Survey, border and search teams need their own view of the ground from a few kilometres away, without a runway or a trained pilot. They ask for a small unmanned electric aeroplane that carries a steerable camera and also gives its operator a fixed view ahead. Two people carry it in a case to a field. They launch it with the elastic cord they already own, which ends in a ring and must let go by itself. It comes down on open grass, often wet, and flies again the same day.

It is a middle-priced product: cheaper than a military system, dearer than a hobby model. Damaged parts should be replaceable one at a time.

The maker is a small airframe firm. It has woodworking, machining, sheet cutting, plastics forming, composite lay-up, 3D printing and painting at hand, and the usual moulders, casters, circuit-board houses and catalogue suppliers.

| Target or limit | Value |
|---|---|
| Take-off mass | 4.0 kg |
| Camera unit, including its pointing drives | up to 350 g |
| Camera pointing | ±150° round; from the horizon to 100° below it |
| Endurance at 18 m/s | 90 min |
| Longest piece when packed | 1.3 m |
| Supply and motor power | 21.6 V nominal, 700 W |
| Propeller thrust to be carried | 35 N |
| Pull of the launch cord | 150 N |
| Gust, manoeuvre and landing load | 4 g |
| Highest air speed, for loads | 25 m/s |
| Rigging from the case, two people | 10 min |
| Air temperature | −10 to 40 °C |
| Yearly volume | 150 |

**Design reasoning**

Positions: x runs forward from the propeller, y to the left, z up from the thrust line.

**1. What the aircraft will really weigh**

My mass estimate is 4.6 kg, of which the battery is 1.35 kg. A full 350 g camera unit makes it 4.8 kg, or 47 N. That is over the 4.0 kg target, so I size everything for 47 N.
- At 4 g the wings lift 188 N.
- Air pressure at 25 m/s is ½ × 1.225 × 25² = 383 Pa.
- The cord accelerates 4.6 kg at 150 / 4.6 = 33 m/s².

**2. A wing longer than its case**

I choose 1.8 m span and 0.45 m². With a glide ratio of 10 and 60 % drive efficiency (both assumed), cruise takes 4.7 N × 18 m/s / 0.6 = 141 W, plus about 15 W for electronics. Using 80 % of the 324 Wh battery gives 259 / 156 = 1.66 h, or 100 min.

A one-piece wing would have to fit 1.3 m. With the same area its induced drag nearly doubles, adding about 1.3 N, and endurance falls to about 80 min. So the wing divides at the fuselage.

Two carbon joiners pass through fuselage sleeves. Both stay bonded in the left wing, and one M4 screw in the right wing locks the pair. Electrical plugs at the roots mate as the wings slide on.

The main joiner is 15.9 × 14 mm. At 4 g, 89 N (half the lift, less the strip inboard of the wing bearer) acts 0.387 m outboard of that bearer, which makes 34 N m. Over 157 mm³ that is about 220 MPa, which suits a carbon tube.

**3. Propeller behind, fin beneath**

A nose propeller would stand in the operator's forward view and meet the grass first. I put it at the tail. A ventral fin reaches 187 mm below the thrust line and the blades reach 152 mm, so the fin touches first until the nose is about 14° up. Glued on, it would have to be cut off when it breaks. A tongue in the belly keeps it upright instead, and two M3 screws, reached from below, hold a saddle at its root, for about 4 g more at the tail.

**4. Two moving tail surfaces instead of three**

A cross tail needs three moving surfaces, and a low tailplane drags in grass. Two panels raised 36° steer in pitch and yaw with two servos. Each panel sits on 6 and 4 mm carbon rods. At 25 m/s, 383 Pa × 0.043 m² = 16 N acts about 0.15 m out. The 6 mm rod alone would see about 115 MPa.

**5. Formed skins, carbon for bending**

Glass laminate would be lighter, but seven skins on 150 aircraft mean 1,050 lay-ups a year. Injection tools for metre-long shells cannot be spread over 150 sets. I form ABS sheet, which ends 0.9 to 1.3 mm thick, in hollow tools, which leave the outside exact. This choice costs mass.

Thin ABS needs support. The fuselage has 3 mm plywood frames and four carbon longerons. Each wing has four plywood ribs and four 2 mm foam webs.

ABS grows about 80 millionths per kelvin. Over 50 K, 722 mm of wing skin moves 2.9 mm and carbon hardly moves. Each spar and longeron is therefore bonded at one station and slides elsewhere.

**6. The battery is the balance weight**

The pack lies against the nose frame, centred at x 992. The aircraft then balances at x 670, by estimate 22 mm ahead of the neutral point. A pack at the balance point would move the centre of gravity back by 1.35 × 322 / 4.6 = 94 mm, and the aircraft could not be flown. The pack slides on two rails through two hoops, and one strap holds it against the launch.

**7. Drive and launch**

The motor is a 700 W outrunner with a 12 × 6 inch propeller. At 0.5 N m and 10,600 rpm it gives 555 W at the shaft. At 470 rpm/V, 0.5 N m needs about 25 A, or some 30 A with the motor's losses, against 60 A for the controller and 45 A for the battery.

The motor is screwed to a 6 mm aluminium cross on the bench and enters the tail cone from behind. Four radial screws hold it, and forks in a printed ring take the thrust, about 9 N per arm.

The tow hook opens aft, so the ring drops off as the aircraft overtakes the cord. The pull acts about 21 mm below two M3 bolts that stand 14 mm apart. Each bolt carries about 240 N, which presses on the nylon doubler with about 11 MPa.

**8. The camera dome is also a foot**

The camera hangs at x 646, close to the balance point, so a heavier unit shifts the balance by under 1 mm. A retracting turret would protect it but adds a drive, a door and mass. I use a fixed polycarbonate dome that reaches 50 mm below the belly. Its collar passes landing loads through four struts to the wing bearers.

Four gel mounts of 4.5 N/mm carry the gimbal. With 0.35 kg they bounce at 36 Hz, and with the 170 g unit fitted at 52 Hz, below the propeller's 100 Hz and more. The lighter unit pays for the stiffness: at 100 Hz it takes up about 37 % of the shake, against 15 % on mounts of 2.2 N/mm, so its picture is to be tested.

Swinging 0.35 kg at 25 mm radius up to 300°/s in 0.1 s takes 0.011 N m; the pan motor gives 0.06. Tilt needs about 0.003 N m and has 0.03. Both motors have their own bearings, and a 623 bearing carries the cradle's other side.

**9. One type of servo for all four surfaces**

An aileron needs at most 383 Pa × 0.22 m × (0.044 m)² = 0.16 N m, and a tail flap 0.11. The servo holds 0.2 N m, and the 14 mm arm on an 18.5 mm horn makes that 0.26. Hinges are aramid tape, which also closes the gap.

**10. Air, wires and hoses**

- Ram air enters round the forward camera, passes the battery, radios and power board, and leaves at the tail.
- A flush inlet on the left feeds the motor controller's heat sink.
- Battery leads run along the right and signal leads mainly along the left.
- Gimbal leads twist inside hollow motor shafts, and stops at ±172° protect them.
- Two pitot hoses run to the airspeed sensor.
- An arming button cuts the motor's supply without software.

**Making**

- Shells, wing skins, hatch: ABS, vacuum-formed and routed. They need draft, so the fuselage splits down its middle.
- Ribs, frames, floors: plywood, laser-cut. Tabs on the floors set the spacing of the frames.
- Fairings, tips, control surfaces, tail, seats, collar: PA12 printed from powder. No tools, but hollow parts need openings for the powder.
- Horns and gimbal plate: laser-cut phenolic laminate. Fuselage sleeves: sawn from tube of the same.
- Wing webs: laser-cut foam.
- Dome: polycarbonate sheet, drawn over a raised tool, which leaves it thickest at the bottom.
- Power board: FR4, from a circuit-board house.
- Firewall, hook, joiner plugs, propeller adapter: aluminium, cut or turned.
- Bought: motors, servos, battery, radios, aerials, carbon tubes, screws.

**Assembly and service**

1. Build frames, floors, sleeves and longerons into one skeleton.
2. Bond it into the left shell and close the right shell over it. The two sleeves locate both.
3. Add fairings, fin and outside fittings.
4. Fit the motor from behind, the tail deck with its servos from above, electronics through the hatch, and gimbal and dome from below.
5. Close each wing on its ribs, then fit aileron and servo.
6. Slide on the wings and tail panels, fit the propeller, and load the battery last, so that no hand is at the blades of a live motor.

The hatch opens with two captive screws, and the dome and its collar come off with four.

**Check against the brief**

| Target | Verdict |
|---|---|
| 4.0 kg | Missed: about 4.6 kg, 4.8 with the heaviest camera unit. Can the buyer accept 4.8 kg? If not, the skins must become glass laminate, at 1,050 lay-ups a year: 1.1 m² at an assumed 0.3 mm weighs 0.6 kg against 1.2 kg in ABS, which leaves 0.2 kg still to be found elsewhere |
| 350 g camera unit | To be tested; the motors have reserve. On mounts of 2.2 N/mm 350 g would swing about 2 mm per g, twice as far as the 170 g unit fitted, and would meet its stop, 1.8 mm away, at 0.9 g. The mounts of 2.2 × 0.35 / 0.17 = 4.5 N/mm halve the swing, so it meets the stop at about 1.8 g, which harder gusts still reach; for 4 g the gap, and the dome round it, have to be worked out again |
| Pointing | Travel met: ±170°, 10° up to 120° down. The picture at the horizon is missed in part: the collar covers the top of the lens. Gimbal and dome must hang lower, by a drop to be worked out from the lens's angle of view; the dome then meets the grass harder, and the camera swings further on its mounts, whose stiffness must be checked again for that drop |
| 90 min | To be tested; estimate 100 min |
| 1.3 m packed | Met: fuselage 1.12 m, left wing with joiners 1.16 m |
| 21.6 V, 700 W | Met by the ratings: 32 A, against 45 A for the battery and 60 A for the controller |
| 35 N thrust | To be tested; 9 N on each arm is little, but the motor's bearings take the thrust too |
| 150 N launch | To be tested; calculated stresses are low |
| 4 g, 25 m/s | To be tested; spar and tail rods have reserve. The landing load isn't shown: in a level landing the fin, 65 mm deeper than the dome, touches first, and its tongue and saddle have to be worked out for it |
| 10 min rigging | To be tested. Removing a tail panel also means undoing its pushrod, so the tail normally stays on |
| −10 to 40 °C | To be tested; the sliding joints free spars and longerons, but the plywood floors and battery rails hold the glued shells against 2.6 mm of growth over 50 K, and that stress has to be worked out |
| 150 a year, middle price | Suited to the volume; not costed |
| A few kilometres, no trained pilot | Not shown: an autopilot is fitted, but its flying is to be tested and the radios' range worked out |
| Damaged parts replaceable singly | Met in part: wings, tail panels, fin, dome, gimbal and motor unscrew, but the pitot mast and the nose cap, which stay clear of the grass in a level landing, are glued on and must be cut off. So must the wing tips, and one of them meets the grass when the aircraft settles on a wing. All these need screwed joints, which the model lacks |

Weak spots that stay open:
- The dome scratches in landings; the buyer must say how many it should last.
- The flexible lower aerial reaches 14 mm below the dome and bends under at touchdown.
- Hook, lower aerial and fin stand in the camera's level view. The aerial must move clear of view and grass; can the buyer accept the other two?
- The cooling openings mean the fuselage is not rainproof. For wet grass the bare circuit boards need a sealing coat, not yet in the model.
- A lighter battery needs ballast.

The model that follows doesn't have the lower camera yet. I hold back its release for that, for the open points above and for the buyer's answers.

design.py (build123d, millimetres) builds the pieces and their assembly, and ends with product, the parts list, where each made piece names the folder of its shop programs. Its other words: bodies: what moves as one, the first standing still; joins: how the copies of a body hold; joints: a tree, each at 0 in the pose drawn; loops: pins that close a linkage; cables: drawn only; order: each copy with the way it comes from, and how far; show: about six seconds of the product at work; yearly: how many are made in a year; spec: the ratings, loads, sizes and flows of such a product; drives: what moves each axis; tools: tool points with their payload; balances: it walks, flies, swims or balances. Part 1 of 4:

FILE: design.py
"""V-tail pusher camera aircraft. x runs forward from the propeller, y to the left wing, z up from the thrust line."""

import functools
import math

from build123d import *


THRUST_Z = 187  # thrust line above the fin's tip
BOND = 0.2  # adhesive line on the inside of formed skins
SEAM = 0.09  # half the adhesive line between two formed halves
FIT = 0.1  # adhesive line at printed and laser-cut faces
PRINT_WALL = 0.85
LEAD_IN = 0.4
PILOT_D = 1.7  # for tapping screws 2.2
PLAY, REAR_PLAY = 0.1, 0.3  # off the diameter of the joiners; the rear one takes up the scatter of their spacing
HANDS = (1, -1)  # left, right

# Fuselage: x, half width, keel, spine, fullness of the section
HULL = [(53, 24.5, -24, 25, 2.0), (82, 30, -42, 36, 2.2), (130, 38, -63, 42, 2.5), (200, 45, -72, 46, 2.6), (300, 52, -73, 51, 2.6), (450, 61, -73, 62, 2.6), (600, 68, -72, 72, 2.6),
        (750, 70, -71, 77, 2.6), (860, 70, -69, 78, 2.6), (950, 67, -66, 76, 2.5), (1010, 60, -60, 70, 2.4), (1055, 48, -48, 57, 2.2), (1082, 34, -32, 40, 2.1), (1096, 21, -18, 24, 2.0)]
TAIL_END, NOSE_END = HULL[0][0], HULL[-1][0]
HULL_DRAFT = 2  # each half leans in from the seam
SHELL_WALL, SEAM_WALL, CORNER_WALL = 1.12, 1.3, 1.0
WALLS = [(0, SHELL_WALL), (12, SEAM_WALL), (45, CORNER_WALL), (90, SHELL_WALL), (145, CORNER_WALL), (172, SEAM_WALL), (180, SHELL_WALL)]  # turn round the section, wall
LINING = 1.44  # depth under the outside at which frames and strips begin
STRIP, STRIP_SPREAD = 1.0, 8  # seam strips: thickness, degrees to each side of the seam
NOSE_TIP, NOSE_Z, NOSE_SPIGOT, LENS_D = 1103, 3, 12, 14
NOSE_INLET = (17, 23)  # diameters of the ring of air slots round the lens
VENT, VENT_SIZE, VENT_TURN, GAUZE_T = (285, -8), (34, 14), 93, 0.4  # left side
BUTTON_AT, BUTTON_D, LAMP_AT, LAMP_D = (809, -52), 8, (1072, -16), 6  # x, turn round the section
KEEL_SLOT_R, KEEL_SLOT_OUT, KEEL_SLOT_HALF = 16, 7, 3.1  # slots in the belly seam
PITOT_Y, PITOT_Z, PITOT_TIP, PITOT_D, PITOT_REACH, PITOT_SEAT, MAST_X = 95, 36, 1085, 4, 80, 20, 925
PITOT_HOLDER = [(0, 3), (-8, 5.6), (-20, 6.5), (-38, 5.8), (-58, 2)]  # x, radius; ahead of the second row it is the probe's own hub
PITOT_SPIGOT_D, BARB_D, BARB_LENGTH, BARB_OFF = 8, 1.8, 6, 1.7
SPINE_X, SPINE_SCREWS, SPINE_SEAT_Z = 318, [(-22, -7), (22, 7)], 62
RECEIVER_HOLE, RECEIVER_HOLE_D = (-6, 7), 10  # passes the receiver's plug
SPINE_FOOT_R, SPINE_R, SPINE_Z, SPINE_NARROW = 29, 38, (45, 61, 69), 0.68  # half lengths; z of the foot, brim and crown; width over length
WHIP_RAKE, UPPER_WHIP_X, LOWER_WHIP_AT, WING_AERIAL = 11, 810, (803, -10), (-154, 477)
SMA_D, SMA_NUT, SMA_THREAD, SMA_DEPTH, SMA_TAIL = 6.35, 2, 5, 5.8, 10
UPPER_WHIP, LOWER_WHIP, WING_STUB, STEM_LENGTH, STEM_D = 110, 64, 42, 44, 4
FOOT_D, FOOT_H, FOOT_SPIGOT, FOOT_LEAN = 16, 14, 10, 8  # of the wing aerials
HOOK_X, HOOK_T, HOOK_TONGUE, HOOK_TOP, HOOK_BOLTS, HOOK_BOLT_Z = 948, 6, 24, -46, (-7, 7), -53
HOOK_BLOCK, HOOK_KEY = (34, 16), (24, 10)  # props the battery tray and is keyed into it
DRAIN_AT = (355, 14)  # x, turn round the section

# Hatch: x from its rear end, z from its side edges
HATCH_X, HATCH_Z, HATCH_PITCH, HATCH_LENGTH = 383, 50, 1.6, 575
HATCH_RISE, HATCH_END_RISE, HATCH_RAMP, HATCH_WALL = 4.2, 2.2, 16, 0.9
HATCH_PLAN = [(0, 45), (290, 62), (HATCH_LENGTH, 56)]  # x, half width
HATCH_REAR_R, HATCH_FRONT_R = 24, 42
OPENING_FROM, OPENING_TO, OPENING_SILL, NOTCH_R = 29, 545, 4.5, 6.5  # the way in under the hatch
LATCH_X, LATCH_BOSS_D, LATCH_DROP, LATCH_SHOULDER = (436, 708), 9.5, 5, 1.2  # the seats lie that far under the top line, the inserts under a shoulder
LATCH_SCREW = (9, 9.2, 15)  # captive M3: head, length of the waist, length
RETAINER_D, RETAINER_T, RETAINER_UNDER = 7, 0.5, 1.5  # it lies that far under the skin
TONGUE_LAP, TONGUE_RAMP, HATCH_SLIDE = 10, (7, 3), 15  # the ramp's length and drop; how far the hatch slides to shut
SEAL_W, SEAL_TURNS = 6, (-1, 4)  # foam tape; where it lies, in degrees from the hatch's side edge
SEAL_FROM, SEAL_TO = HATCH_X + OPENING_FROM - 3 - SEAL_W, HATCH_X + OPENING_TO + 3 + SEAL_W

# Frames and floors
PLY = 3
FIREWALL_X, REAR_FRAME_X, MIDDLE_FRAME_X, FRONT_FRAME_X, REAR_HOOP_X, FRONT_HOOP_X, NOSE_FRAME_X = 71, 409, 562, 728, 934, 1040, 1065  # rear faces
FIREWALL_T, FIREWALL_R, FIREWALL_ARM, MOUNT_SEAT_R = 6, 22.4, 8, 26.5  # a cross that passes the tail's opening; its four radial screws bear at MOUNT_SEAT_R
RING_FROM, RING_TO = FIREWALL_X - 3, FIREWALL_X + 22
FLOOR_Z, DECK_Z, FLOOR_HALF, BEARER_Y = -38, -17, 39, 39  # top faces
TAB_Y, TAB, BEARER_TAB_Z = 20, 14, 20
LONGERON_D, LONGERON_Y, UPPER_LONGERON_Z, LOWER_LONGERON_Z = 4, 46, 4, -38

# Equipment
# With the battery against the nose frame the aircraft balances at x = 670, 8 % of the mean chord ahead of the neutral point at x = 648
BATTERY_SIZE, BATTERY_R, BATTERY_Z, BATTERY_PLAY = (146, 66, 66), 11, -29, 0.4
BATTERY_X = NOSE_FRAME_X - BATTERY_SIZE[0] / 2
RAIL_FROM, RAIL_Y, RAIL_TABS = 790, 19, (850, 990)
STRAP_Y, STRAP_Z, STRAP_W, STRAP_T, PULL_LOOP = 39, -9, 20, 1.2, (24, 30)
INLET_AT, INLET_SIZE, INLET_HOLES, INLET_FLANGE = (-20, -5), (21, 10), 30, 2  # battery socket in the front frame
RADIO_X, RADIO_Y, RADIO_SIZE, RADIO_EARS, EAR_T = 764, 19, (33, 30, 13), 41, 1.6
AIRSPEED_AT, AIRSPEED_SIZE = (22, -5), (14, 22, 8)
RECEIVER_SIZE, BUTTON_DEPTH, LAMP_DEPTH, FORWARD_CAMERA_LENGTH = (25, 25, 8), 14, 5, 22
AUTOPILOT_X, AUTOPILOT_HOLES, AUTOPILOT_SIZE = 600, 30.5, (37, 9)
DRIVER_X, DRIVER_SIZE = 698, (28, 28, 8)
BOARD_X, BOARD_SIZE, BOARD_HOLES, BOARD_R, STANDOFF = 505, (106, 54, 1.6), (98, 46), 3, 6
POWER_SOCKETS = [(46, -8), (-46, -8)]  # on the board: battery, controller
SIGNAL_SOCKETS, SIGNAL_Y = {"gimbal": (37, 2), "video": (28, 2), "autopilot": (13, 4), "servos": (-16, 8), "stop": (-38, 3)}, 22  # x and pins: a plug fits only a socket of its own voltage
POWER_PLUG, PHASE_PLUG, XH_PLUG, XT60_PITCH, XH_PITCH = (8.2, 15.6, 20), (8, 20, 22), (5.8, 10), 7.2, 2.5  # mated
SERVO_PLUG, SERVO_SOCKET_X = (8, 4, 3), -2  # it stands as far out of the servo as it goes in
CONTROLLER_X, CONTROLLER_Y, DUCT_Z, CONTROLLER_SIZE, FIN_DEPTH = 460, 40, -16, (60, 30, 14), 7  # on its side at the left flank, with its heat sink in the duct
AIR_INLET, DUCT_WALL, DUCT_FLANGE, DUCT_BARB = [(498, 13), (554, 6)], 1.2, 4, 0.7  # the flush inlet's x and half height
DUCT_SINK = 0.7  # the flange seats on its lower edge, where the shell turns in
DAMPER_D, DAMPER_H = 8, 8

# Wing: x from the root's leading edge, z from the chord plane
WING_X, WING_Z, INCIDENCE, DIHEDRAL = 769, 34, 4, 0.7
ROOT_Y, TIP_Y, HALF_SPAN = 78, 800, 900
ROOT_CHORD, TIP_CHORD, TIP_SWEEP = 308, 212, 68
WING_THICKNESS, WING_CAMBER = 0.11, 0.02  # NACA 2411
WING_EDGE = 2.1  # trailing edge of two skins
SKIN_WALL = {1: 1.0, -1: 0.9}
# Wing tip: y, leading edge, trailing edge, thickness, lift of the section
TIP = [(TIP_Y, -TIP_SWEEP, -TIP_SWEEP - TIP_CHORD, WING_THICKNESS, 0), (828, -77, -276, 0.105, 0.5), (848, -94, -269, 0.095, 2.5), (868, -130, -259, 0.08, 5.5), (885, -178, -248, 0.07, 7.5),
       (HALF_SPAN, -226, -237, 0.07, 7.5)]
FAIRING = [(46, 2.5), (60, 1.1), (70, 0.3), (ROOT_Y - 0.3, 0)]  # y, flare
RIB_Y, SPIGOT = (230, 390, 540, 700), 10
WEB_X, WEB_T, NOSE_LAP = (-82, -128, -180, -232), 2, 9  # webs between the skins, out to the third rib; the strip behind the leading edge
NOSE_STRIP_Y = (ROOT_Y + SPIGOT, (ROOT_Y + TIP_Y) / 2, TIP_Y - SPIGOT)  # in two lengths
MAIN_TUBE, REAR_TUBE = (665, 38), (574, 27)  # x and z in the fuselage
MAIN_JOINER, REAR_JOINER, TUBE_WALL = (16, 520), (10, 460), 1  # diameter, length
MAIN_SLEEVE_D, REAR_SLEEVE_D = MAIN_JOINER[0] + 2 * TUBE_WALL, REAR_JOINER[0] + 2 * TUBE_WALL
STUB_Y, SPAR_FROM, SPAR_LENGTH, SPAR_WALL = ROOT_Y - 0.5, 355, 350, 0.5  # where the fuselage's sleeves end and the outer spar begins
SPAR_LAP = 75  # of the outer spar in the wing's carbon sleeve, which is the inner spar
WING_DRAINS, DRAIN_D = [(-195, 495), (-181, 764)], 3  # x and y in the lower skin; they also let the closed wing breathe
WING_SCREW_Y, WING_SCREW_DOWN, CROSS_HOLE_D, BUSH_D = 250, 16, 5, 11
BUSH_RIM_D, BUSH_RIM_Z, BUSH_RIM_LEAN = 15, 3, 2.7  # the rim lies on the lower skin, that far under the screw's seat
PLUG_D, PLUG_LENGTH, PLUG_CHAMFER, PLUG_NOSE = MAIN_JOINER[0] - 2 * TUBE_WALL - FIT, 16, 0.5, (15.8, 12, 4.5)  # the nose's two diameters and length
WING_PLUG_AT, WING_PLUG_SIZE = (609, 29), (8, 20, 9)
AILERON_FROM, AILERON_TO, AILERON_CHORD, AILERON_LINK_Y, AILERON_HINGE_Z = 555, 775, 44, 665, 5.7
AILERON_RANGE, FLAP_RANGE = 20, 25
BLISTER = [(40, 2, 3), (33, 7, 8.5), (22, 10.5, 13), (10, 11.5, 15), (-15, 11.5, 15), (-40, 10, 14.5), (-57, 9, 14)]  # x from the servo, half width, depth
SERVO_WINDOW, COVER_SCREWS, COVER_LAP = (-38, 24, -43, 8), (-33.5, 19.5), 4  # from the servo's arm
POD_Y, POD_SENSOR_X, POD_SENSOR = 460, -170, (20, 16, 10)
POD = [(-88, 3, 3), (-96, 12, 10), (-112, 19, 16), (-140, 22, 21), (-170, 21, 23), (-205, 14, 18), (-235, 4, 9)]  # x, half width, depth

# V-tail: y along the panel from the centre plane, z square to it
TAIL_Z, TAIL_DIHEDRAL, TAIL_THICKNESS, TAIL_EDGE, TAIL_WALL = 10, 36, 0.09, 1.0, PRINT_WALL
TAIL = [(24, 298, 143), (170, 273, 137), (315, 248, 131), (344, 240, 130), (363, 230, 129), (375, 218, 129), (381, 203, 130)]  # y, leading edge, trailing edge
FLAP_FROM, FLAP_TO, FLAP_CHORD, FLAP_LINK_Y, FLAP_HINGE_Z = 45, 355, 31, 50, 1
TAIL_RODS, TAIL_ROD_FROM = [(255, 6, 165), (195, 4, 125)], 5  # x, diameter, length
TAIL_LUG_X, TAIL_LUG_TURNS, TAIL_LUG_SIZE, TAIL_SCREW_TURN = 234, (134, 167), (16, 2), 159  # each panel is screwed to the deck by a lug at its root
TAIL_DECK, TAIL_DECK_SILL, TAIL_DECK_SCREWS, TAIL_DECK_TURN = (150, 276), 12, (160, 266), 121  # cover under the tail's root, the way to its servos
COVER_WALL, COVER_GAP = 1.2, 0.4  # of the tail deck and the dome collar

# Fin: depth under the thrust line, leading edge, trailing edge, thickness
FIN = [(40, 330, 84, 26), (70, 304, 99, 21), (82, 285, 104, 16), (100, 271, 110, 13), (130, 249, 119, 11), (160, 225, 128, 9), (176, 207, 132, 7.5), (184, 189, 134, 6), (THRUST_Z, 170, 136, 4)]
FIN_TONGUE, FIN_TONGUE_TOP = (180, 244), -60
FIN_LUG_X, FIN_LUG, FIN_LUG_SPREAD, FIN_SCREW_TURN = 212, (20, 2.5), 26, 20  # the saddle at the fin's root: middle, length and thickness, degrees to each side; its two screws

# Hinges and linkages: x forward of the hinge, y outboard of the pushrod, z up
HINGE_GAP, HINGE_T, HINGE_LAP, END_GAP = 0.7, 0.5, 4, 2  # gap to each side of the hinge line
SERVO_CASE, SERVO_NOSE, SERVO_BOSS, SERVO_SPLINE, SERVO_LUGS, LUG_T = (30, 10, 25), 8, (9, 6), (5, 4), (-12, 26), 1.5
AILERON_SERVO, FLAP_SERVO = (72, -5.3), (59, -13.5)  # output ahead of and under the hinge
SERVO_ARM, HORN, LEVER_T, BALL_D, LINK_LENGTH, LINK_BORE = 14, 18.5, 2, 5, 13, 7
SERVO_Y = -BALL_D / 2 - LEVER_T + 0.5 - SERVO_SPLINE[1] - SERVO_BOSS[1]  # top of the case
AILERON_HORN_FOOT, FLAP_HORN_FOOT = (-20, -7, -4.5, -10.5), (-17, -6, -0.8, -4.5)  # rear, front, top, where it leaves the surface

# Camera
DOME_X, DOME_Z, DOME_R, DOME_WALL, DOME_SKIRT, DOME_DRAFT = 646, -78, 44, 1.7, 19, 3
BAY_HALF, BAY_Z, COLLAR_D, COLLAR_PROUD, COLLAR_SCREWS, COLLAR_SEAT_Z, COLLAR_HEAD_Z = 64, -52, 94, 1.5, (112, 28), -62, -68
COLLAR_LIP, COLLAR_STRUTS = 2.5, (40, 2 * BEARER_Y + PLY)  # a landing bears on the lip, and by four struts on the wing bearers
GIMBAL_DAMPERS, GIMBAL_PLATE_T = (80, 56), 2
PAN_MOTOR, TILT_MOTOR, MOTOR_BORE, MOTOR_FLANGE = (35, 16, 22), (28, 15, 16), 7, 4.5  # diameter, height, screw circle
GIMBAL_PLATE_Z = DECK_Z - PLY - DAMPER_H - GIMBAL_PLATE_T
YOKE_R, YOKE_HALF, YOKE_WALL, YOKE_TOP, CRADLE_HALF, PIVOT_Y = 39, 35, 3, GIMBAL_PLATE_Z - PAN_MOTOR[1] - DOME_Z, 17, -29
YOKE_SWAY = 1.8  # the yoke swings this far on the dampers until the collar's lip stops it short of the dome
CAMERA_SIDE, CAMERA_BACK, CAMERA_FRONT, CAMERA_LENS, CAMERA_SCREWS = 26, -14, 8, (18, 18), 18
BEARING_SEAT_D = 10.04  # bearing 623, bonded
PAN_RANGE, TILT_RANGE, GIMBAL_SPEED = 170, (-10, 120), 300
PAN_STOP_R, TILT_STOP_R, STOP_D, STOP_BEYOND = 26, 11, 3, 2  # the stops meet that many degrees outside the ranges

# Propeller drive
PROP_X, PROP_D, PROP_PITCH, PROP_ANGLE, HUB_D, HUB_T = 3, 305, 152, 42, 18, 10
BLADE = [(7, 11, 6), (22, 17, 5), (45, 24, 3.8), (75, 25, 3), (110, 21, 2.2), (138, 14, 1.4), (PROP_D / 2, 5, 0.8)]  # radius, chord, thickness
MOTOR_D, MOTOR_LENGTH, MOTOR_BASE, MOTOR_HOLES, SHAFT_D, SHAFT_LENGTH, SHAFT_FLAT = 40, 46, 6, 25, 5, 11, 0.5
MOTOR_VENT_R = 16  # three vents and, below, the outlet of the leads
ADAPTER_D, ADAPTER_SEAT_D, ADAPTER_LAND, ADAPTER_BORE, STUD_D, STUD_LENGTH, THREAD_LENGTH = 26, 15, 9, 12.5, 6, 20, 11
ADAPTER_LENGTH, SET_SCREW_Z = FIREWALL_X - MOTOR_LENGTH - PROP_X - HUB_T / 2, 4.5

AIRFRAME = Pos(0, 0, THRUST_Z)
HATCH_AT = Pos(HATCH_X, 0, HATCH_Z) * Rot(Y=-HATCH_PITCH)
WING_AT = Pos(WING_X, 0, WING_Z) * Rot(X=DIHEDRAL) * Rot(Y=-INCIDENCE)
TAIL_AT = Pos(0, 0, TAIL_Z) * Rot(X=TAIL_DIHEDRAL)
FIN_AT = Rot(X=-90)
DOME_AT = Pos(DOME_X, 0, DOME_Z)
UP, DOWN, AHEAD, AFT, LEFT, RIGHT = (0, 0, 1), (0, 0, -1), (1, 0, 0), (-1, 0, 0), (0, 1, 0), (0, -1, 0)
CUT, KEEP = Mode.SUBTRACT, Mode.INTERSECT


# ---------------------------------------------------------------- Outer forms


def smooth(rows, x):
    """The row at x, on curves that pass through the given rows without overshoot and run on straight past the ends."""
    rates = [[(v - u) / (b[0] - a[0]) for u, v in zip(a, b)] for a, b in zip(rows, rows[1:])]
    slopes = [rates[0], *([2 * p * q / (p + q) if p * q > 0 else 0 for p, q in zip(a, b)] for a, b in zip(rates, rates[1:])), rates[-1]]
    if not rows[0][0] < x < rows[-1][0]:
        k = 0 if x <= rows[0][0] else -1
        return [value + slope * (x - rows[k][0]) for value, slope in zip(rows[k], slopes[k])][1:]
    k = max(i for i, row in enumerate(rows) if row[0] <= x)
    h = rows[k + 1][0] - rows[k][0]
    t = (x - rows[k][0]) / h
    return [(1 + 2 * t) * (1 - t) ** 2 * a + t * (1 - t) ** 2 * h * p + t * t * (3 - 2 * t) * b + t * t * (t - 1) * h * q for a, b, p, q in zip(rows[k], rows[k + 1], slopes[k], slopes[k + 1])][1:]


def steps(start, end, count):
    return [start + (end - start) * k / count for k in range(count + 1)]


def curve(points):
    return Edge.make_spline(points, parameters=list(range(len(points))))


def strip(outer, inner):
    """The closed outline between two curves that run the same way."""
    return Wire([curve(outer), Edge.make_line(outer[-1], inner[-1]), curve(inner[::-1]), Edge.make_line(inner[0], outer[0])])


def side(place, hand):
    """A place on the left side (hand 1), or its mirror image on the right (hand -1)."""
    plane = Plane(place)
    origin, x_dir, z_dir = (Vector(v.X, hand * v.Y, v.Z) for v in (plane.origin, plane.x_dir, plane.z_dir))
    return Plane(origin, x_dir, z_dir).location


def facing(origin, way, x_dir=AHEAD):
    """The place at origin whose z points along way."""
    way = Vector(way).normalized()
    x_dir = Vector(x_dir if abs(way.dot(Vector(x_dir))) < 0.99 else UP)
    return Plane(origin, x_dir - way * x_dir.dot(way), way).location


def flat_side(place, hand, thickness):
    """The same for a flat piece, which is turned over for the right side."""
    return side(place, hand) * (Pos(0, 0, thickness) * Rot(X=180) if hand < 0 else Location())


def grid(x, pitch):
    """Four corners round (x, 0)."""
    return [(x + i * pitch[0] / 2, j * pitch[1] / 2) for i in (-1, 1) for j in (-1, 1)]


def block(x0, x1, y0, y1, z0, z1, mode=Mode.ADD):
    with Locations(((x0 + x1) / 2, (y0 + y1) / 2, (z0 + z1) / 2)):
        Box(abs(x1 - x0), abs(y1 - y0), abs(z1 - z0), mode=mode)


def round_bar(d, z0, z1, mode=Mode.ADD):
    with Locations((0, 0, (z0 + z1) / 2)):
        Cylinder(d / 2, abs(z1 - z0), mode=mode)


def bore(d, mouth, floor):
    """A hole along z with a lead-in at its mouth."""
    round_bar(d, mouth, floor, CUT)
    with Locations(Location((0, 0, mouth), (180 if floor < mouth else 0, 0, 0))):
        Cone(d / 2 + LEAD_IN, d / 2 - LEAD_IN, 2 * LEAD_IN, align=(Align.CENTER, Align.CENTER, Align.MIN), mode=CUT)


def mirrored(left):
    with BuildPart() as right:
        add(left.mirror(Plane.XZ))
    return right.part


def hull_skin(x, turn):
    half, keel, spine, n = smooth(HULL, x)
    across, up = math.sin(math.radians(turn)), -math.cos(math.radians(turn))
    reach = (abs(across) ** n + abs(up) ** n) ** (-1 / n)
    y = half * reach * across
    return Vector(x, y, (spine + keel) / 2 + ((spine - keel) / 2 - abs(y) * math.tan(math.radians(HULL_DRAFT))) * reach * up)


def hull_normal(x, turn):
    return (hull_skin(x, turn + 0.05) - hull_skin(x, turn - 0.05)).cross(hull_skin(x + 0.1, turn) - hull_skin(x - 0.1, turn)).normalized()


def hull_point(x, turn, depth=0.0):
    """The point of section x that lies depth under the outside. turn: 0 at the keel, 90 at the left flank, 180 at the spine, negative on the right."""
    n = hull_normal(x, turn)
    return hull_skin(x, turn) - Vector(0, n.Y, n.Z) * (depth / (n.Y ** 2 + n.Z ** 2))


def on_hull(x, turn):
    """The place on the outside whose z points out."""
    return facing(hull_skin(x, turn), hull_normal(x, turn))


def hull_flank(x, depth=0.0, inside=False):
    """The left half of section x, depth under the shell's outside or under its inside."""
    return [hull_point(x, turn, depth + inside * smooth(WALLS, turn)[0]) for turn in steps(0, 180, 16)]


def hull_section(x, depth=0.0):
    left = hull_flank(x, depth)
    return Wire([curve(left), curve([Vector(p.X, -p.Y, p.Z) for p in left[::-1]])])


def hull_stations(start, end, density=19):
    """Sections from start to end, closer together toward nose and tail."""
    spread = lambda x: math.acos(min(max((573 - x) / 528, -1), 1))
    return [573 - 528 * math.cos(a) for a in steps(spread(start), spread(end), max(4, round((spread(end) - spread(start)) * density)))]


@functools.cache
def hull(depth, start, end):
    """The fuselage between two sections, depth under its outside."""
    return Solid.make_loft([hull_section(x, depth) for x in hull_stations(start, end)])


def band(start, end, turn, spread, depth=LINING, thickness=STRIP, rise=lambda x: 0):
    """A strip that follows the fuselage from start to end, spread degrees to each side of turn."""
    arc = lambda x, under: [hull_point(x, t, under - rise(x)) for t in steps(turn - spread, turn + spread, 2 * max(3, round(spread / 8)))]
    return Solid.make_loft([strip(arc(x, depth), arc(x, depth + thickness)) for x in hull_stations(start, end, 40)])


def bulge(rows, centre, wall=0.0):
    """A streamlined body through rows (x, half width, depth) about the line through centre."""
    ovals = [(x, *smooth(rows[::-1], x)) for x in toward_tip(rows[-1][0] - wall, rows[0][0] - 3 * wall, 20)]
    return Solid.make_loft([Wire.make_ellipse(half - wall, depth - wall, Plane(Vector(centre) + (x, 0, 0), LEFT, AHEAD)) for x, half, depth in ovals])


def hatch_rise(x):
    return HATCH_RISE - (HATCH_RISE - HATCH_END_RISE) * sum(math.exp(-(max(d, 0) / HATCH_RAMP * 1.5) ** 2) for d in (x - HATCH_X, HATCH_X + HATCH_LENGTH - x))


@functools.cache
def canopy(depth=0.0):
    """The body whose top is the hatch, depth under the hatch's outside, in the hatch's own frame."""
    start, end = HATCH_X - 6, HATCH_X + HATCH_LENGTH + 6
    stations = [start + (end - start) * (0.12 * t + 0.88 * (1 - math.cos(math.pi * t)) / 2) for t in steps(0, 1, 34)]
    tops = [[hull_point(x, turn, depth - hatch_rise(x)) for turn in steps(112, 248, 14)] for x in stations]
    return HATCH_AT.inverse() * Solid.make_loft([Wire([curve(top), Edge.make_line(top[-1], top[0])]) for top in tops])


def foil_points(y, lead, trail, thickness, face, depth=0.0, camber=0.0, edge=1.0, lift=0.0, start=0.0, end=1.0):
    """The upper (face 1) or lower (face -1) side of a four-digit section, depth under its outside, from start to end of the chord."""

    def skin(u):
        half = 5 * thickness * (0.2969 * u ** 0.5 - 0.126 * u - 0.3516 * u ** 2 + 0.2843 * u ** 3 - 0.1036 * u ** 4)
        mean = camber * ((0.8 * u - u * u) / 0.16 if u < 0.4 else (0.2 + 0.8 * u - u * u) / 0.36)
        return Vector(lead + (trail - lead) * u, y, lift + (lead - trail) * (mean + face * half) + face * u * edge / 2)

    def under(u):
        way = (skin(u + 1e-5) - skin(u - 1e-5)).normalized() if u > 1e-4 else Vector(0, 0, face)
        return skin(u) - Vector(way.Z, 0, -way.X) * face * depth

    return [under(root * root) for root in steps(start ** 0.5, end ** 0.5, 14)]


def foil(section, y, depth=0.0, start=0.0, end=1.0):
    """The closed outline of a wing, tail or fin section at y."""
    upper, lower = (section(y, face, depth, start, end) for face in (1, -1))
    if start:
        return strip(upper, lower)
    return Wire([curve(upper[::-1] + lower[1:]), Edge.make_line(lower[-1], upper[-1])])


def foil_body(section, stations, depth=0.0, start=0.0, end=1.0):
    return Solid.make_loft([foil(section, y, depth, start, end) for y in stations])


def wing_edges(y):
    """x of the leading and the trailing edge."""
    t = (y - ROOT_Y) / (TIP_Y - ROOT_Y)
    return -TIP_SWEEP * t, -TIP_SWEEP * t - ROOT_CHORD - (TIP_CHORD - ROOT_CHORD) * t


def wing_section(y, face, depth=0.0, start=0.0, end=1.0):
    return foil_points(y, *wing_edges(y), WING_THICKNESS, face, depth, WING_CAMBER, WING_EDGE, 0, start, end)


def wing_room(y, face, depth=0.0, start=0.0, end=1.0):
    """The same, with depth counted from the adhesive line inside the skins."""
    return wing_section(y, face, SKIN_WALL[face] + BOND + depth, start, end)


def wing_point(x, y, face, depth=0.0):
    lead, trail = wing_edges(y)
    return wing_section(y, face, depth, end=(lead - x) / (lead - trail))[-1]


def tip_section(y, face, depth=0.0, start=0.0, end=1.0):
    lead, trail, thickness, lift = smooth(TIP, y)
    return foil_points(y, lead, trail, thickness, face, depth, WING_CAMBER, WING_EDGE - (y - TIP_Y) / 100, lift, start, end)


def tail_section(y, face, depth=0.0, start=0.0, end=1.0):
    return foil_points(y, *smooth(TAIL, y), TAIL_THICKNESS, face, depth, 0, TAIL_EDGE, 0, start, end)


def fin_section(y, face, depth=0.0, start=0.0, end=1.0):
    lead, trail, thickness = smooth(FIN, y)
    return foil_points(y, lead, trail, thickness / (lead - trail), face, depth, 0, 1.6, 0, start, end)


def toward_tip(start, end, count):
    """Stations that close up toward the end."""
    return [start + (end - start) * (0.06 * t + 0.94 * math.sin(t * math.pi / 2)) for t in steps(0, 1, count)]


def hinge_place(trailing_edge, chord, start, end, link_y, z):
    """On the hinge line at the pushrod: x ahead, y outboard along the hinge."""
    sweep = math.atan2(trailing_edge(start) - trailing_edge(end), end - start)
    return Pos(trailing_edge(start) + chord - (link_y - start) * math.tan(sweep), link_y, z) * Rot(Z=math.degrees(sweep))


AILERON_AT = hinge_place(lambda y: wing_edges(y)[1], AILERON_CHORD, AILERON_FROM, AILERON_TO, AILERON_LINK_Y, AILERON_HINGE_Z)
FLAP_AT = hinge_place(lambda y: smooth(TAIL, y)[1], FLAP_CHORD, FLAP_FROM, FLAP_TO, FLAP_LINK_Y, FLAP_HINGE_Z)
AILERON_SPAN = (AILERON_FROM - AILERON_LINK_Y, AILERON_TO - AILERON_LINK_Y)
FLAP_SPAN = (FLAP_FROM - FLAP_LINK_Y, FLAP_TO - FLAP_LINK_Y)
AILERON_HINGE = (AILERON_SPAN[0] + 3, AILERON_SPAN[1] - 3)
FLAP_HINGE = (10, FLAP_SPAN[1] - 3)


def servo_place(output):
    """In a hinge's frame: the top of the case at the output, z along the output, the case's long end aft."""
    return facing((output[0], SERVO_Y, output[1]), LEFT, AFT)


def lug_places(output):
    """The undersides of a servo's lugs, z down."""
    return [facing((output[0] - lug, SERVO_Y - SERVO_CASE[2] / 2, output[1] - LUG_T / 2), DOWN) for lug in SERVO_LUGS]


def tube_place(tube, y):
    """On a joiner's axis, z outboard to the left, x up."""
    return facing((tube[0], y, tube[1]), LEFT, UP)


def raked(point, up):
    return facing(point, (math.sin(math.radians(WHIP_RAKE)), 0, up * math.cos(math.radians(WHIP_RAKE)))) * Pos(0, 0, 1)


def on_wing(x, y, face):
    """The place on the upper or lower skin whose z points out."""
    point = wing_point(x, y, face)
    return facing(point, point - wing_point(x, y, face, 1))


UPPER_WHIP_AT = raked(hull_point(UPPER_WHIP_X, 180, -HATCH_RISE), 1)
LOWER_WHIP_PLACE = raked(hull_skin(*LOWER_WHIP_AT), -1)
WING_SCREW_AT = facing((MAIN_TUBE[0], WING_SCREW_Y, MAIN_TUBE[1] - WING_SCREW_DOWN), DOWN)
WING_PLUG_PLACE = tube_place(WING_PLUG_AT, ROOT_Y - 0.2)
TAIL_SCREW_AT = on_hull(TAIL_LUG_X, TAIL_SCREW_TURN)
LATCHES = [on_hull(x, 180) for x in LATCH_X]
MOUNT_ARMS = [facing((FIREWALL_X + FIREWALL_T / 2, 0, 0), (0, hand, up)) for hand in HANDS for up in (1, -1)]  # z runs out along an arm of the firewall
TAIL_DECK_POSTS = [on_hull(x, hand * TAIL_DECK_TURN) for hand in HANDS for x in TAIL_DECK_SCREWS]
FIN_POSTS = [on_hull(FIN_LUG_X, hand * FIN_SCREW_TURN) for hand in HANDS]
AERIAL_AT = on_wing(*WING_AERIAL, 1) * Pos(0, 0, 0.02)
FORWARD_CAMERA_AT = facing((NOSE_TIP, 0, NOSE_Z), AHEAD)
MOTOR_AT = facing((FIREWALL_X, 0, 0), AFT)
ADAPTER_AT = MOTOR_AT * Pos(0, 0, MOTOR_LENGTH)
PAN_MOTOR_AT = facing((DOME_X, 0, GIMBAL_PLATE_Z), DOWN)
CAMERA_AT = facing((0, 0, 0), AHEAD)  # in the dome
TILT_MOTOR_AT = DOME_AT * facing((0, YOKE_HALF - YOKE_WALL, 0), RIGHT)


# ---------------------------------------------------------------- Fuselage


def tail_notch(inset=0.0):
    """In side view: the tail deck's outline, that far inside the shell's edge."""
    rear, front = TAIL_DECK
    with BuildSketch() as notch:
        with Locations(((rear + front) / 2, TAIL_DECK_SILL + 25)):
            RectangleRounded(front - rear - 2 * inset, 50 - 2 * inset, NOTCH_R)
    return notch.sketch


def shell_notches():
    """In side view: the hatch opening, the camera bay and the tail deck's opening."""
    with BuildSketch() as notches:
        with Locations(Location((HATCH_X, HATCH_Z), HATCH_PITCH)):
            with Locations(((OPENING_FROM + OPENING_TO) / 2, OPENING_SILL + 20)):
                RectangleRounded(OPENING_TO - OPENING_FROM, 40, NOTCH_R)
        with Locations((DOME_X, BAY_Z - 17)):
            RectangleRounded(2 * BAY_HALF, 34, NOTCH_R)
        add(tail_notch())
    return notches.sketch


def shell_windows(hand):
    """In side view: the ways for sleeves and wing lead, and on the left the air inlet, the vent and the pitot hoses."""
    with BuildSketch() as windows:
        for at, d in ((MAIN_TUBE, MAIN_SLEEVE_D + 2 * FIT), (REAR_TUBE, REAR_SLEEVE_D + 2 * FIT), (WING_PLUG_AT, 12)):
            with Locations(at):
                Circle(d / 2)
        if hand > 0:
            with Locations(VENT):
                SlotOverall(*VENT_SIZE)
            with Locations((MAST_X, PITOT_Z)):
                SlotOverall(16, 7)
            with BuildSketch() as inlet:
                Polygon(*[(x, DUCT_Z - half) for x, half in AIR_INLET], *[(x, DUCT_Z + half) for x, half in AIR_INLET[::-1]], align=None)
                fillet(inlet.vertices(), 3.5)
    return windows.sketch


def keel_slots():
    """Start and end, as (x, z), of the slots for the fin's tongue and the tow hook."""
    under = lambda x: (x, hull_skin(x, 0).Z - KEEL_SLOT_OUT)
    return [(under(FIN_TONGUE[0] + 12), under(FIN_TONGUE[1] - 12)), (under(HOOK_X), under(HOOK_X))]


def shell_holes(hand):
    """Drilled holes: the place on the outside, z pointing out, and the diameter."""
    holes = [(Pos(SPINE_X + x, y, hull_skin(SPINE_X + x, 180).Z), 3) for x, y in SPINE_SCREWS if y * hand > 0]
    holes += [(side(arm * Pos(0, 0, MOUNT_SEAT_R + 5), hand), 6.5) for arm in MOUNT_ARMS[:2]]
    holes += [(on_hull(FIN_LUG_X, hand * FIN_SCREW_TURN), 3.4)]
    if hand > 0:
        return holes + [(Pos(SPINE_X, 0, hull_skin(SPINE_X, 180).Z) * Pos(*RECEIVER_HOLE), RECEIVER_HOLE_D), (on_hull(*DRAIN_AT), DRAIN_D)]
    return holes + [(on_hull(*BUTTON_AT), BUTTON_D + 0.2), (on_hull(*LAMP_AT), LAMP_D + 0.2), (LOWER_WHIP_PLACE, 6.5)]


def shell(hand):
    def flank(x, inside):
        return [Vector(p.X, hand * p.Y, p.Z) for p in hull_flank(x, inside=inside)]

    with BuildPart() as half:
        add(Solid.make_loft([strip(flank(x, False), flank(x, True)) for x in hull_stations(TAIL_END, NOSE_END)]))
        block(0, NOSE_TIP, -SEAM, SEAM, -90, 90, CUT)
        with BuildSketch(Plane.XZ):
            add([shell_notches(), shell_windows(hand)])
        extrude(amount=80, both=True, mode=CUT)
        with BuildSketch(Plane.XZ):
            for start, end in keel_slots():
                if start == end:
                    with Locations(start):
                        Circle(KEEL_SLOT_R)
                else:
                    SlotArc(Edge.make_line(start, end), 2 * KEEL_SLOT_R)
        extrude(amount=KEEL_SLOT_HALF, both=True, mode=CUT)
        for place, d in shell_holes(hand):
            with Locations(place):
                round_bar(d, -10, 10, CUT)
    return half.part


def make_left_shell():
    return shell(1)


def make_right_shell():
    return shell(-1)


def make_nose_cap():
    """Takes the forward camera from outside, and ram air for battery and radios round it; its spigot is caught between the shells."""
    rim = NOSE_END + 0.15
    shrink = lambda x, f: Wire([curve([Vector(x, hand * p.Y * f, NOSE_Z + (p.Z - NOSE_Z) * f) for p in hull_flank(rim)[::hand]]) for hand in HANDS])
    with BuildPart() as cap:
        add(Solid.make_loft([shrink(rim, 1), shrink(NOSE_TIP - 4, 0.83), shrink(NOSE_TIP - 1.5, 0.62), shrink(NOSE_TIP, 0.43)]))
        add(hull(LINING, NOSE_END - NOSE_SPIGOT, NOSE_END + 0.6))
        add(hull(LINING + STRIP, NOSE_END - NOSE_SPIGOT - 1, NOSE_END - 1.5), mode=CUT)
        with BuildSketch(Plane(FORWARD_CAMERA_AT)):
            Circle(NOSE_INLET[1] / 2)
            Circle(NOSE_INLET[0] / 2, mode=CUT)
            with PolarLocations(sum(NOSE_INLET) / 4, 3):
                Rectangle(6, 2, mode=CUT)
        extrude(amount=NOSE_SPIGOT, both=True, mode=CUT)
        with Locations(FORWARD_CAMERA_AT):
            bore(LENS_D + 2 * FIT, 0, -NOSE_SPIGOT)
    return cap.part


def hatch_plan():
    with BuildSketch() as plan:
        Polygon(*[(x, -y) for x, y in HATCH_PLAN], *HATCH_PLAN[::-1], align=None)
        fillet(plan.vertices().group_by(Axis.X)[0], HATCH_REAR_R)
        fillet(plan.vertices().group_by(Axis.X)[-1], HATCH_FRONT_R)
    return plan.sketch


def hatch_holes():
    return [(HATCH_AT.inverse() * place, d) for place, d in [*((latch * Pos(0, 0, HATCH_RISE), 3.4) for latch in LATCHES), (UPPER_WHIP_AT, 6.5)]]


def make_hatch():
    with BuildPart() as hatch:
        extrude(hatch_plan(), amount=40)
        add(canopy(), mode=KEEP)
        add(canopy(HATCH_WALL), mode=CUT)
        for place, d in hatch_holes():
            with Locations(place):
                round_bar(d, -6, 6, CUT)
    return hatch.part


def under_hatch(start, end, spread, thickness):
    return band(start, end, 180, spread, HATCH_WALL + BOND, thickness, hatch_rise)


def hatch_rib(k):
    """Stiffens the hatch from seal to seal. The latch screw clamps skin and boss to the seat; its retainer springs into a groove in the boss."""
    x, skin = LATCH_X[k], HATCH_RISE - HATCH_WALL
    spread = round(180 - hatch_edge_turn(x) - SEAL_TURNS[1] - 1.5)
    with BuildPart() as rib:
        add([under_hatch(x - 6, x + 6, spread, 2), band(x - 1, x + 1, 180, spread - 13, HATCH_WALL + 1, 5, hatch_rise)])
        with Locations(LATCHES[k]):
            round_bar(LATCH_BOSS_D, 0.7 - LATCH_DROP, skin - BOND)
            with Locations((0, 0, -LATCH_DROP)):
                Cone(LATCH_BOSS_D / 2 - 0.7, LATCH_BOSS_D / 2, 0.7, align=(Align.CENTER, Align.CENTER, Align.MIN))
            round_bar(6.2, -LATCH_DROP, skin - RETAINER_UNDER, CUT)
            round_bar(RETAINER_D + 2 * BOND, skin - RETAINER_UNDER - RETAINER_T - BOND, skin - RETAINER_UNDER, CUT)
            round_bar(3.4, 0, HATCH_RISE, CUT)
    return rib.part


def make_rear_hatch_rib():
    return hatch_rib(0)


def make_front_hatch_rib():
    return hatch_rib(1)


def make_hatch_tongue():
    """Its ramp draws the hatch down as it slides under the nose spine; it also carries the upper whip."""
    edge, (ramp, drop) = HATCH_X + OPENING_TO - 3, TONGUE_RAMP
    arc = lambda x, under: [hull_point(x, turn, LINING + STRIP + 0.2 + under) for turn in steps(181 - STRIP_SPREAD, 179 + STRIP_SPREAD, 6)]
    with BuildPart() as tongue:
        add(under_hatch(UPPER_WHIP_X - 12, edge, STRIP_SPREAD, 1.6))
        add(band(edge - 9, edge - 1, 180, STRIP_SPREAD - 2, -2.2, 6.2))
        add(Solid.make_loft([strip(arc(x, under), arc(x, under + 1.8)) for x, under in ((edge - 10, 0), (edge + TONGUE_LAP, 0), (edge + TONGUE_LAP + ramp, drop))], ruled=True))
        with Locations(UPPER_WHIP_AT):
            round_bar(10, -9, -3.2)
            round_bar(6.5, -10, 0, CUT)
    return tongue.part


def latch_peg(k):
    """z of the peg that ties a latch block into its frame."""
    return round(LATCHES[k].position.Z) - LATCH_DROP - 9


def latch_block(k, frame, toward):
    """A bracket pegged into the frame's face, which lies toward +x or -x of it. The hatch's boss rides up its ramp; its insert is melted in from below."""
    seat = LATCHES[k] * Pos(0, 0, -LATCH_DROP)
    reach = abs(frame - LATCH_X[k]) + 3
    with BuildPart() as latch:
        with BuildSketch(Plane(seat * Rot(X=90))):
            Polygon(*[(toward * x, z) for x, z in [(-9, -3), (-5, 0), (reach, 0), (reach, -14), (reach - 8, -14), (5, -6.5), (-9, -6.5)][::-toward]], align=None)
        extrude(amount=5.5, both=True)
        block(frame, frame + toward * 9, -9, 9, 0, 90, CUT)
        with Locations(facing((frame, 0, latch_peg(k)), (toward, 0, 0))):
            round_bar(5, -1, PLY - LEAD_IN)
            with Locations((0, 0, PLY - LEAD_IN)):
                Cone(2.5, 2.5 - LEAD_IN, LEAD_IN, align=(Align.CENTER, Align.CENTER, Align.MIN))
        with Locations(seat):
            round_bar(4, -8, -LATCH_SHOULDER, CUT)
            bore(3.4, 0, -8)
    return latch.part


def make_rear_latch_block():
    return latch_block(0, REAR_FRAME_X + PLY, -1)


def make_latch_block():
    return latch_block(1, FRONT_FRAME_X, 1)


def make_nose_spine():
    """Seam strip."""
    with BuildPart() as spine:
        add(band(HATCH_X + OPENING_TO + 1, NOSE_FRAME_X - 3, 180, STRIP_SPREAD))
    return spine.part


def make_tail_spine():
    """Seam strip with the seats of the spine fitting's screws."""
    top = hull_skin(SPINE_X, 180).Z
    with BuildPart() as spine:
        with Locations(*[(SPINE_X + x, y) for x, y in SPINE_SCREWS]):
            round_bar(6, top - 10, top + 2)
        add(hull(LINING + STRIP / 2, SPINE_X - 30, SPINE_X + 30), mode=KEEP)
        add(band(TAIL_DECK[1] + 6 + FIT, REAR_FRAME_X + 2, 180, STRIP_SPREAD + 4))
        with Locations(*[(SPINE_X + x, y) for x, y in SPINE_SCREWS]):
            round_bar(PILOT_D, top - 11, top + 3, CUT)
        with BuildSketch(Plane.XY.offset(top + 2)):
            with Locations(Pos(SPINE_X, RECEIVER_HOLE_D / 2) * Pos(*RECEIVER_HOLE)):
                SlotCenterToCenter(RECEIVER_HOLE_D, RECEIVER_HOLE_D, 90)
        extrude(amount=-10, mode=CUT)
    return spine.part


def collar_seat(end):
    """The step at one end of the camera bay that the dome collar is screwed to."""
    edge = DOME_X + end * (BAY_HALF + 2)
    with BuildPart() as seat:
        block(edge, edge + end * 2.5, -8, 8, -80, COLLAR_SEAT_Z + 1)
        for y in (-7, 7):
            block(edge, edge + end * 11, y - 1, y + 1, -80, COLLAR_SEAT_Z + 1)
        add(hull(LINING + STRIP / 2, edge - 15, edge + 15), mode=KEEP)
        block(edge + end * 11, edge - end * 15, -18, 18, COLLAR_SEAT_Z, COLLAR_SEAT_Z + 2)
        with Locations(*[(x, y) for x, y in grid(DOME_X, COLLAR_SCREWS) if (x - DOME_X) * end > 0]):
            round_bar(8, COLLAR_SEAT_Z, COLLAR_SEAT_Z + 6)
            round_bar(4, COLLAR_SEAT_Z, COLLAR_SEAT_Z + 6, CUT)
    return seat.part


def hook_nuts():
    """The floors of the pockets that keep the hook's nuts from turning."""
    return [facing((HOOK_X + x, 2.4 - HOOK_BLOCK[1] / 2, HOOK_BOLT_Z), RIGHT) for x in HOOK_BOLTS]


def make_front_keel():
    """Seam strip with the tow hook's doubler, the lower whip's boss and a seat of the dome collar."""
    long, wide = HOOK_BLOCK
    with BuildPart() as keel:
        block(HOOK_X - long / 2, HOOK_X + long / 2, -wide / 2, wide / 2, -80, FLOOR_Z - PLY)
        block(HOOK_X - HOOK_KEY[0] / 2, HOOK_X + HOOK_KEY[0] / 2, -HOOK_KEY[1] / 2, HOOK_KEY[1] / 2, FLOOR_Z - PLY, FLOOR_Z - 0.3)
        with Locations(LOWER_WHIP_PLACE):
            round_bar(11, -9, 2)
        add(hull(LINING + STRIP / 2, LOWER_WHIP_AT[0] - 20, HOOK_X + 30), mode=KEEP)
        add([band(DOME_X + BAY_HALF + 1, NOSE_FRAME_X - 3, 0, STRIP_SPREAD), collar_seat(1)])
        block(HOOK_X - HOOK_TONGUE / 2 - FIT, HOOK_X + HOOK_TONGUE / 2 + FIT, -HOOK_T / 2 - FIT, HOOK_T / 2 + FIT, -80, HOOK_TOP, CUT)
        with Locations(*[facing((HOOK_X + x, 0, HOOK_BOLT_Z), LEFT) for x in HOOK_BOLTS]):
            round_bar(3.4, -10, 10, CUT)
        with BuildSketch(*[Plane(place) for place in hook_nuts()]):
            RegularPolygon(2.9, 6, major_radius=False)
        extrude(amount=3, mode=CUT)
        with Locations(LOWER_WHIP_PLACE):
            round_bar(6.5, -10, 2, CUT)
    return keel.part


def make_rear_keel():
    """Seam strip with a seat of the dome collar."""
    with BuildPart() as keel:
        add([band(FIN_TONGUE[1] + 14, DOME_X - BAY_HALF - 1, 0, STRIP_SPREAD), collar_seat(-1)])
    return keel.part


def make_fin_seat():
    """Seam strip with the socket of the fin's tongue and the seats of its two screws."""
    rear, front = FIN_TONGUE
    with BuildPart() as seat:
        block(rear - 1.5, front + 1.5, -KEEL_SLOT_HALF - 1.2, KEEL_SLOT_HALF + 1.2, -80, FIN_TONGUE_TOP)
        with Locations(*FIN_POSTS):
            round_bar(8, -6.5, 0)
        add(hull(LINING + STRIP / 2, rear - 10, front + 10), mode=KEEP)
        add(band(rear - 50, front + 12, 0, FIN_LUG_SPREAD))
        for hand in HANDS:  # wide only at the screws
            block(rear - 51, FIN_LUG_X - FIN_LUG[0] / 2, hand * 12, hand * 40, -80, -40, CUT)
            block(FIN_LUG_X + FIN_LUG[0] / 2, front + 13, hand * 12, hand * 40, -80, -40, CUT)
        block(rear - FIT, front + FIT, -KEEL_SLOT_HALF, KEEL_SLOT_HALF, -80, FIN_TONGUE_TOP + 1, CUT)
        with Locations(*FIN_POSTS):
            round_bar(4, -7, 0, CUT)
    return seat.part


def make_tow_hook():
    """Opens aft, so that the cord's ring falls off as the aircraft overtakes it."""
    half, belly = HOOK_TONGUE / 2, hull_skin(HOOK_X, 0).Z
    with BuildPart() as hook:
        with BuildSketch() as outline:
            with BuildLine():
                Polyline((-7, belly), (-half, belly), (-half, HOOK_TOP), (half, HOOK_TOP), (half, belly), (9, belly))
                ThreePointArc((9, belly), (3, belly - 15), (-12, belly - 21))
                Line((-12, belly - 21), (-24, belly - 21))
                ThreePointArc((-24, belly - 21), (-27, belly - 18), (-24, belly - 15))
                Line((-24, belly - 15), (-15, belly - 12))
                ThreePointArc((-15, belly - 12), (-9, belly - 7.5), (-7, belly))
            make_face()
            chamfer(outline.vertices().group_by(Axis.Y)[-1], 1)
            with Locations(*[(x, HOOK_BOLT_Z) for x in HOOK_BOLTS]):
                Circle(1.7, mode=CUT)
        extrude(amount=HOOK_T)
    return hook.part


def make_pitot_mast():
    """Both hoses are drawn out through its mouth, pushed on the probe's barbs and fed back."""
    holder = PITOT_TIP - PITOT_REACH
    blade = lambda y, face, depth, start, end: foil_points(y, *smooth([(50, MAST_X + 6, MAST_X - 52), (PITOT_Y, holder - 10, holder - 48)], y), 0.21, face, depth, 0, 1.2, PITOT_Z, start, end)
    with BuildPart() as mast:
        with BuildSketch(Plane((holder, PITOT_Y, PITOT_Z))):
            with BuildLine():
                Spline(*PITOT_HOLDER)
                Polyline(PITOT_HOLDER[-1], (PITOT_HOLDER[-1][0], 0), (0, 0), PITOT_HOLDER[0])
            make_face()
        revolve(axis=Axis((holder, PITOT_Y, PITOT_Z), AHEAD))
        add(foil_body(blade, (50, PITOT_Y)))
        with Locations(facing((holder, PITOT_Y, PITOT_Z), AFT)):
            round_bar(20, -1, -PITOT_HOLDER[1][0], CUT)
            bore(PITOT_SPIGOT_D + 2 * FIT, -PITOT_HOLDER[1][0], -PITOT_HOLDER[3][0])
        add(foil_body(blade, (49, PITOT_Y - 1), 1.2, 0.12, 0.62), mode=CUT)
        add(hull(-FIT, MAST_X - 60, holder), mode=CUT)
    return mast.part


def duct_outline(grow):
    """In side view: the way of the controller's air, from the inlet's tip to behind the heat sink."""
    (lip, _), (tip, narrow) = AIR_INLET
    edge = [(CONTROLLER_X - CONTROLLER_SIZE[0] / 2 - 2, CONTROLLER_SIZE[1] / 2 + FIT + grow), (lip, CONTROLLER_SIZE[1] / 2 + FIT + grow), (tip + 2 + grow, narrow + 1 + grow)]
    with BuildSketch() as outline:
        Polygon(*[(x, DUCT_Z - half) for x, half in edge], *[(x, DUCT_Z + half) for x, half in edge[::-1]], align=None)
    return outline.sketch

def make_air_duct():
    """A ramp leads air from the flush inlet through the controller's heat sink and on into the tail cone. The controller snaps in between its walls."""
    long, wide, high = CONTROLLER_SIZE
    rear, front, tip, mouth = CONTROLLER_X - long / 2 - FIT, CONTROLLER_X + long / 2 + FIT, AIR_INLET[1][0] + 2, CONTROLLER_Y - 2.5
    foot, crest = CONTROLLER_Y + high - FIN_DEPTH + 1, hull_point(tip, 80, LINING + STRIP).Y
    ramp = lambda under: [(front + under, mouth - 1), (tip + 9, mouth - 1), (tip + 9, crest - under + 9 * (crest - foot) / (tip - front)), (front + under, foot - under)]
    with BuildPart(mode=Mode.PRIVATE) as room:
        extrude(Plane.XZ * duct_outline(0), amount=-80)
        with BuildSketch():
            Polygon(*ramp(0), align=None)
        extrude(amount=60, both=True, mode=CUT)
    with BuildPart(mode=Mode.PRIVATE) as flange:
        extrude(Plane.XZ * duct_outline(DUCT_FLANGE + DUCT_WALL), amount=-80)
        add(Pos(0, 0, -DUCT_SINK) * band(rear - 5, tip + 4, 80, 24), mode=KEEP)
    with BuildPart() as duct:
        extrude(Plane.XZ.offset(-mouth) * duct_outline(DUCT_WALL), amount=-40)
        with BuildSketch():
            Polygon(*ramp(DUCT_WALL), align=None)
        extrude(amount=60, both=True, mode=CUT)
        add(hull(LINING + STRIP / 2, rear - 10, tip + 10), mode=KEEP)
        add(flange.part)
        add(room.part, mode=CUT)
        for up in (1, -1):
            wall = DUCT_Z + up * (wide / 2 + FIT + DUCT_WALL / 2)
            block(rear - 1.5, rear, CONTROLLER_Y + 4, CONTROLLER_Y + high + 1.2, wall, wall - up * 3)
            block(rear - 1, front, CONTROLLER_Y + high + 0.02, CONTROLLER_Y + high + 1.2, wall, wall - up * 2)
            with BuildSketch(Plane.YZ.offset(CONTROLLER_X)):
                Polygon(*[(mouth, wall), (CONTROLLER_Y - 0.03, wall), (CONTROLLER_Y - 0.03, DUCT_Z + up * (wide / 2 - DUCT_BARB)), (mouth, wall - up * DUCT_WALL / 2)][::-up], align=None)
            extrude(amount=10, both=True)
    return duct.part


def make_spine_fitting():
    """Covers the satellite receiver."""
    foot, brim, crown = SPINE_Z
    with BuildPart() as cover:
        with BuildSketch(Plane.XZ):
            for wall, mode in ((0, Mode.ADD), (1.2, CUT)):
                with Locations((0, brim)):
                    Ellipse(SPINE_R - 2 * wall, crown - brim - wall, mode=mode)
                    Rectangle(2 * (SPINE_FOOT_R - 1.4 * wall), brim - foot, align=(Align.CENTER, Align.MAX), mode=mode)
            split(bisect_by=Plane.YZ)
        revolve(axis=Axis.Z)
        add(Pos(SPINE_X, 0, 0) * cover.part.transform_geometry(Matrix([[1, 0, 0, 0], [0, SPINE_NARROW, 0, 0], [0, 0, 1, 0]])), mode=Mode.REPLACE)
        with Locations(*[(SPINE_X + x, y) for x, y in SPINE_SCREWS]):
            round_bar(6.8, foot + 1, crown - 2.5)
            round_bar(2.5, foot, crown, CUT)
            round_bar(4.8, SPINE_SEAT_Z, crown + 1, CUT)
        add(hull(-FIT, SPINE_X - 50, SPINE_X + 50), mode=CUT)
    return cover.part


# ---------------------------------------------------------------- Frames and floors


def frame_place(x):
    """A frame's own x is the aircraft's y, its y the aircraft's z."""
    return Plane.YZ.offset(x).location


def frame_blank(x, strips=(), longerons=(), floors=(), depth=LINING):
    """The section that fits at x, less the notches of seam strips and the holes of longerons and tabs."""
    tight = x + PLY if x > 800 else x
    flat = lambda wire: Face(Plane.YZ.offset(tight).to_local_coords(wire))
    with BuildSketch() as blank:
        add(flat(hull_section(tight, depth)))
        for turn, spread in strips:
            add(flat(strip(*[[hull_point(tight, t, under) for t in steps(turn - spread - 0.6, turn + spread + 0.6, 6)] for under in (0, LINING + STRIP + FIT)])), mode=CUT)
        for z in longerons:
            with Locations(*[(hand * LONGERON_Y, z) for hand in HANDS]):
                Circle(LONGERON_D / 2 + FIT, mode=CUT)
        for z in floors:
            with Locations(*[(hand * TAB_Y, z - PLY / 2) for hand in HANDS]):
                Rectangle(TAB + 2 * FIT, PLY + 2 * FIT, mode=CUT)
    return blank.sketch


def window(x, y, width, height):
    with Locations((x, y)):
        RectangleRounded(width, height, min(width, height, 24) / 2 - 1, mode=CUT)


def bay_frame(x, front):
    """One of the two frames between which the gimbal deck and the wing bearers lie."""
    with BuildPart() as frame:
        with BuildSketch():
            add(frame_blank(x, [(0, STRIP_SPREAD)], (UPPER_LONGERON_Z, LOWER_LONGERON_Z), (FLOOR_Z, DECK_Z)))
            window(0, -54, 60, 15)
            window(0, -29, 70, 9)
            for hand in HANDS:
                window(hand * 50, -17, 13, 24)
                with Locations((hand * (BEARER_Y + PLY / 2), BEARER_TAB_Z)):
                    Rectangle(PLY + 2 * FIT, TAB + 2 * FIT, mode=CUT)
            if front:
                window(0, 29.5, 68, 49)
                with Locations(INLET_AT):
                    Rectangle(INLET_SIZE[0] + 2 * FIT, INLET_SIZE[1] + 2 * FIT, mode=CUT)
                    screw_holes([(hand * INLET_HOLES / 2, 0) for hand in HANDS])
                with Locations((0, latch_peg(1))):
                    Circle(2.5 + FIT, mode=CUT)
            else:
                window(0, 21, 68, 66)
        extrude(amount=PLY)
    return frame.part


def make_front_frame():
    return bay_frame(FRONT_FRAME_X, True)


def make_middle_frame():
    return bay_frame(MIDDLE_FRAME_X, False)


def make_rear_frame():
    """Carries the rear latch. Plugs and cooling air pass its windows on their way to the tail cone."""
    with BuildPart() as frame:
        with BuildSketch():
            add(frame_blank(REAR_FRAME_X, [(0, STRIP_SPREAD), (180, STRIP_SPREAD + 4)], (UPPER_LONGERON_Z, LOWER_LONGERON_Z), (FLOOR_Z,)))
            window(0, 0, 70, 66)
            window(0, -54, 56, 15)
            for hand in HANDS:
                window(hand * 46, DUCT_Z, 12, 26)
            with Locations((0, latch_peg(0))):
                Circle(2.5 + FIT, mode=CUT)
        extrude(amount=PLY)
    return frame.part


def notch(half, z0, z1):
    with Locations((0, (z0 + z1) / 2)):
        Rectangle(2 * half, z1 - z0, mode=CUT)


def battery_window():
    """The battery slides through it on its rails, and can neither lift nor sway."""
    _, wide, high = BATTERY_SIZE
    with Locations((0, BATTERY_Z + high / 2)):
        RectangleRounded(wide + 2 * BATTERY_PLAY, high + 2 * BATTERY_PLAY, BATTERY_R + BATTERY_PLAY, mode=CUT)
    notch(RAIL_Y + PLY / 2 + FIT, FLOOR_Z - FIT, BATTERY_Z)
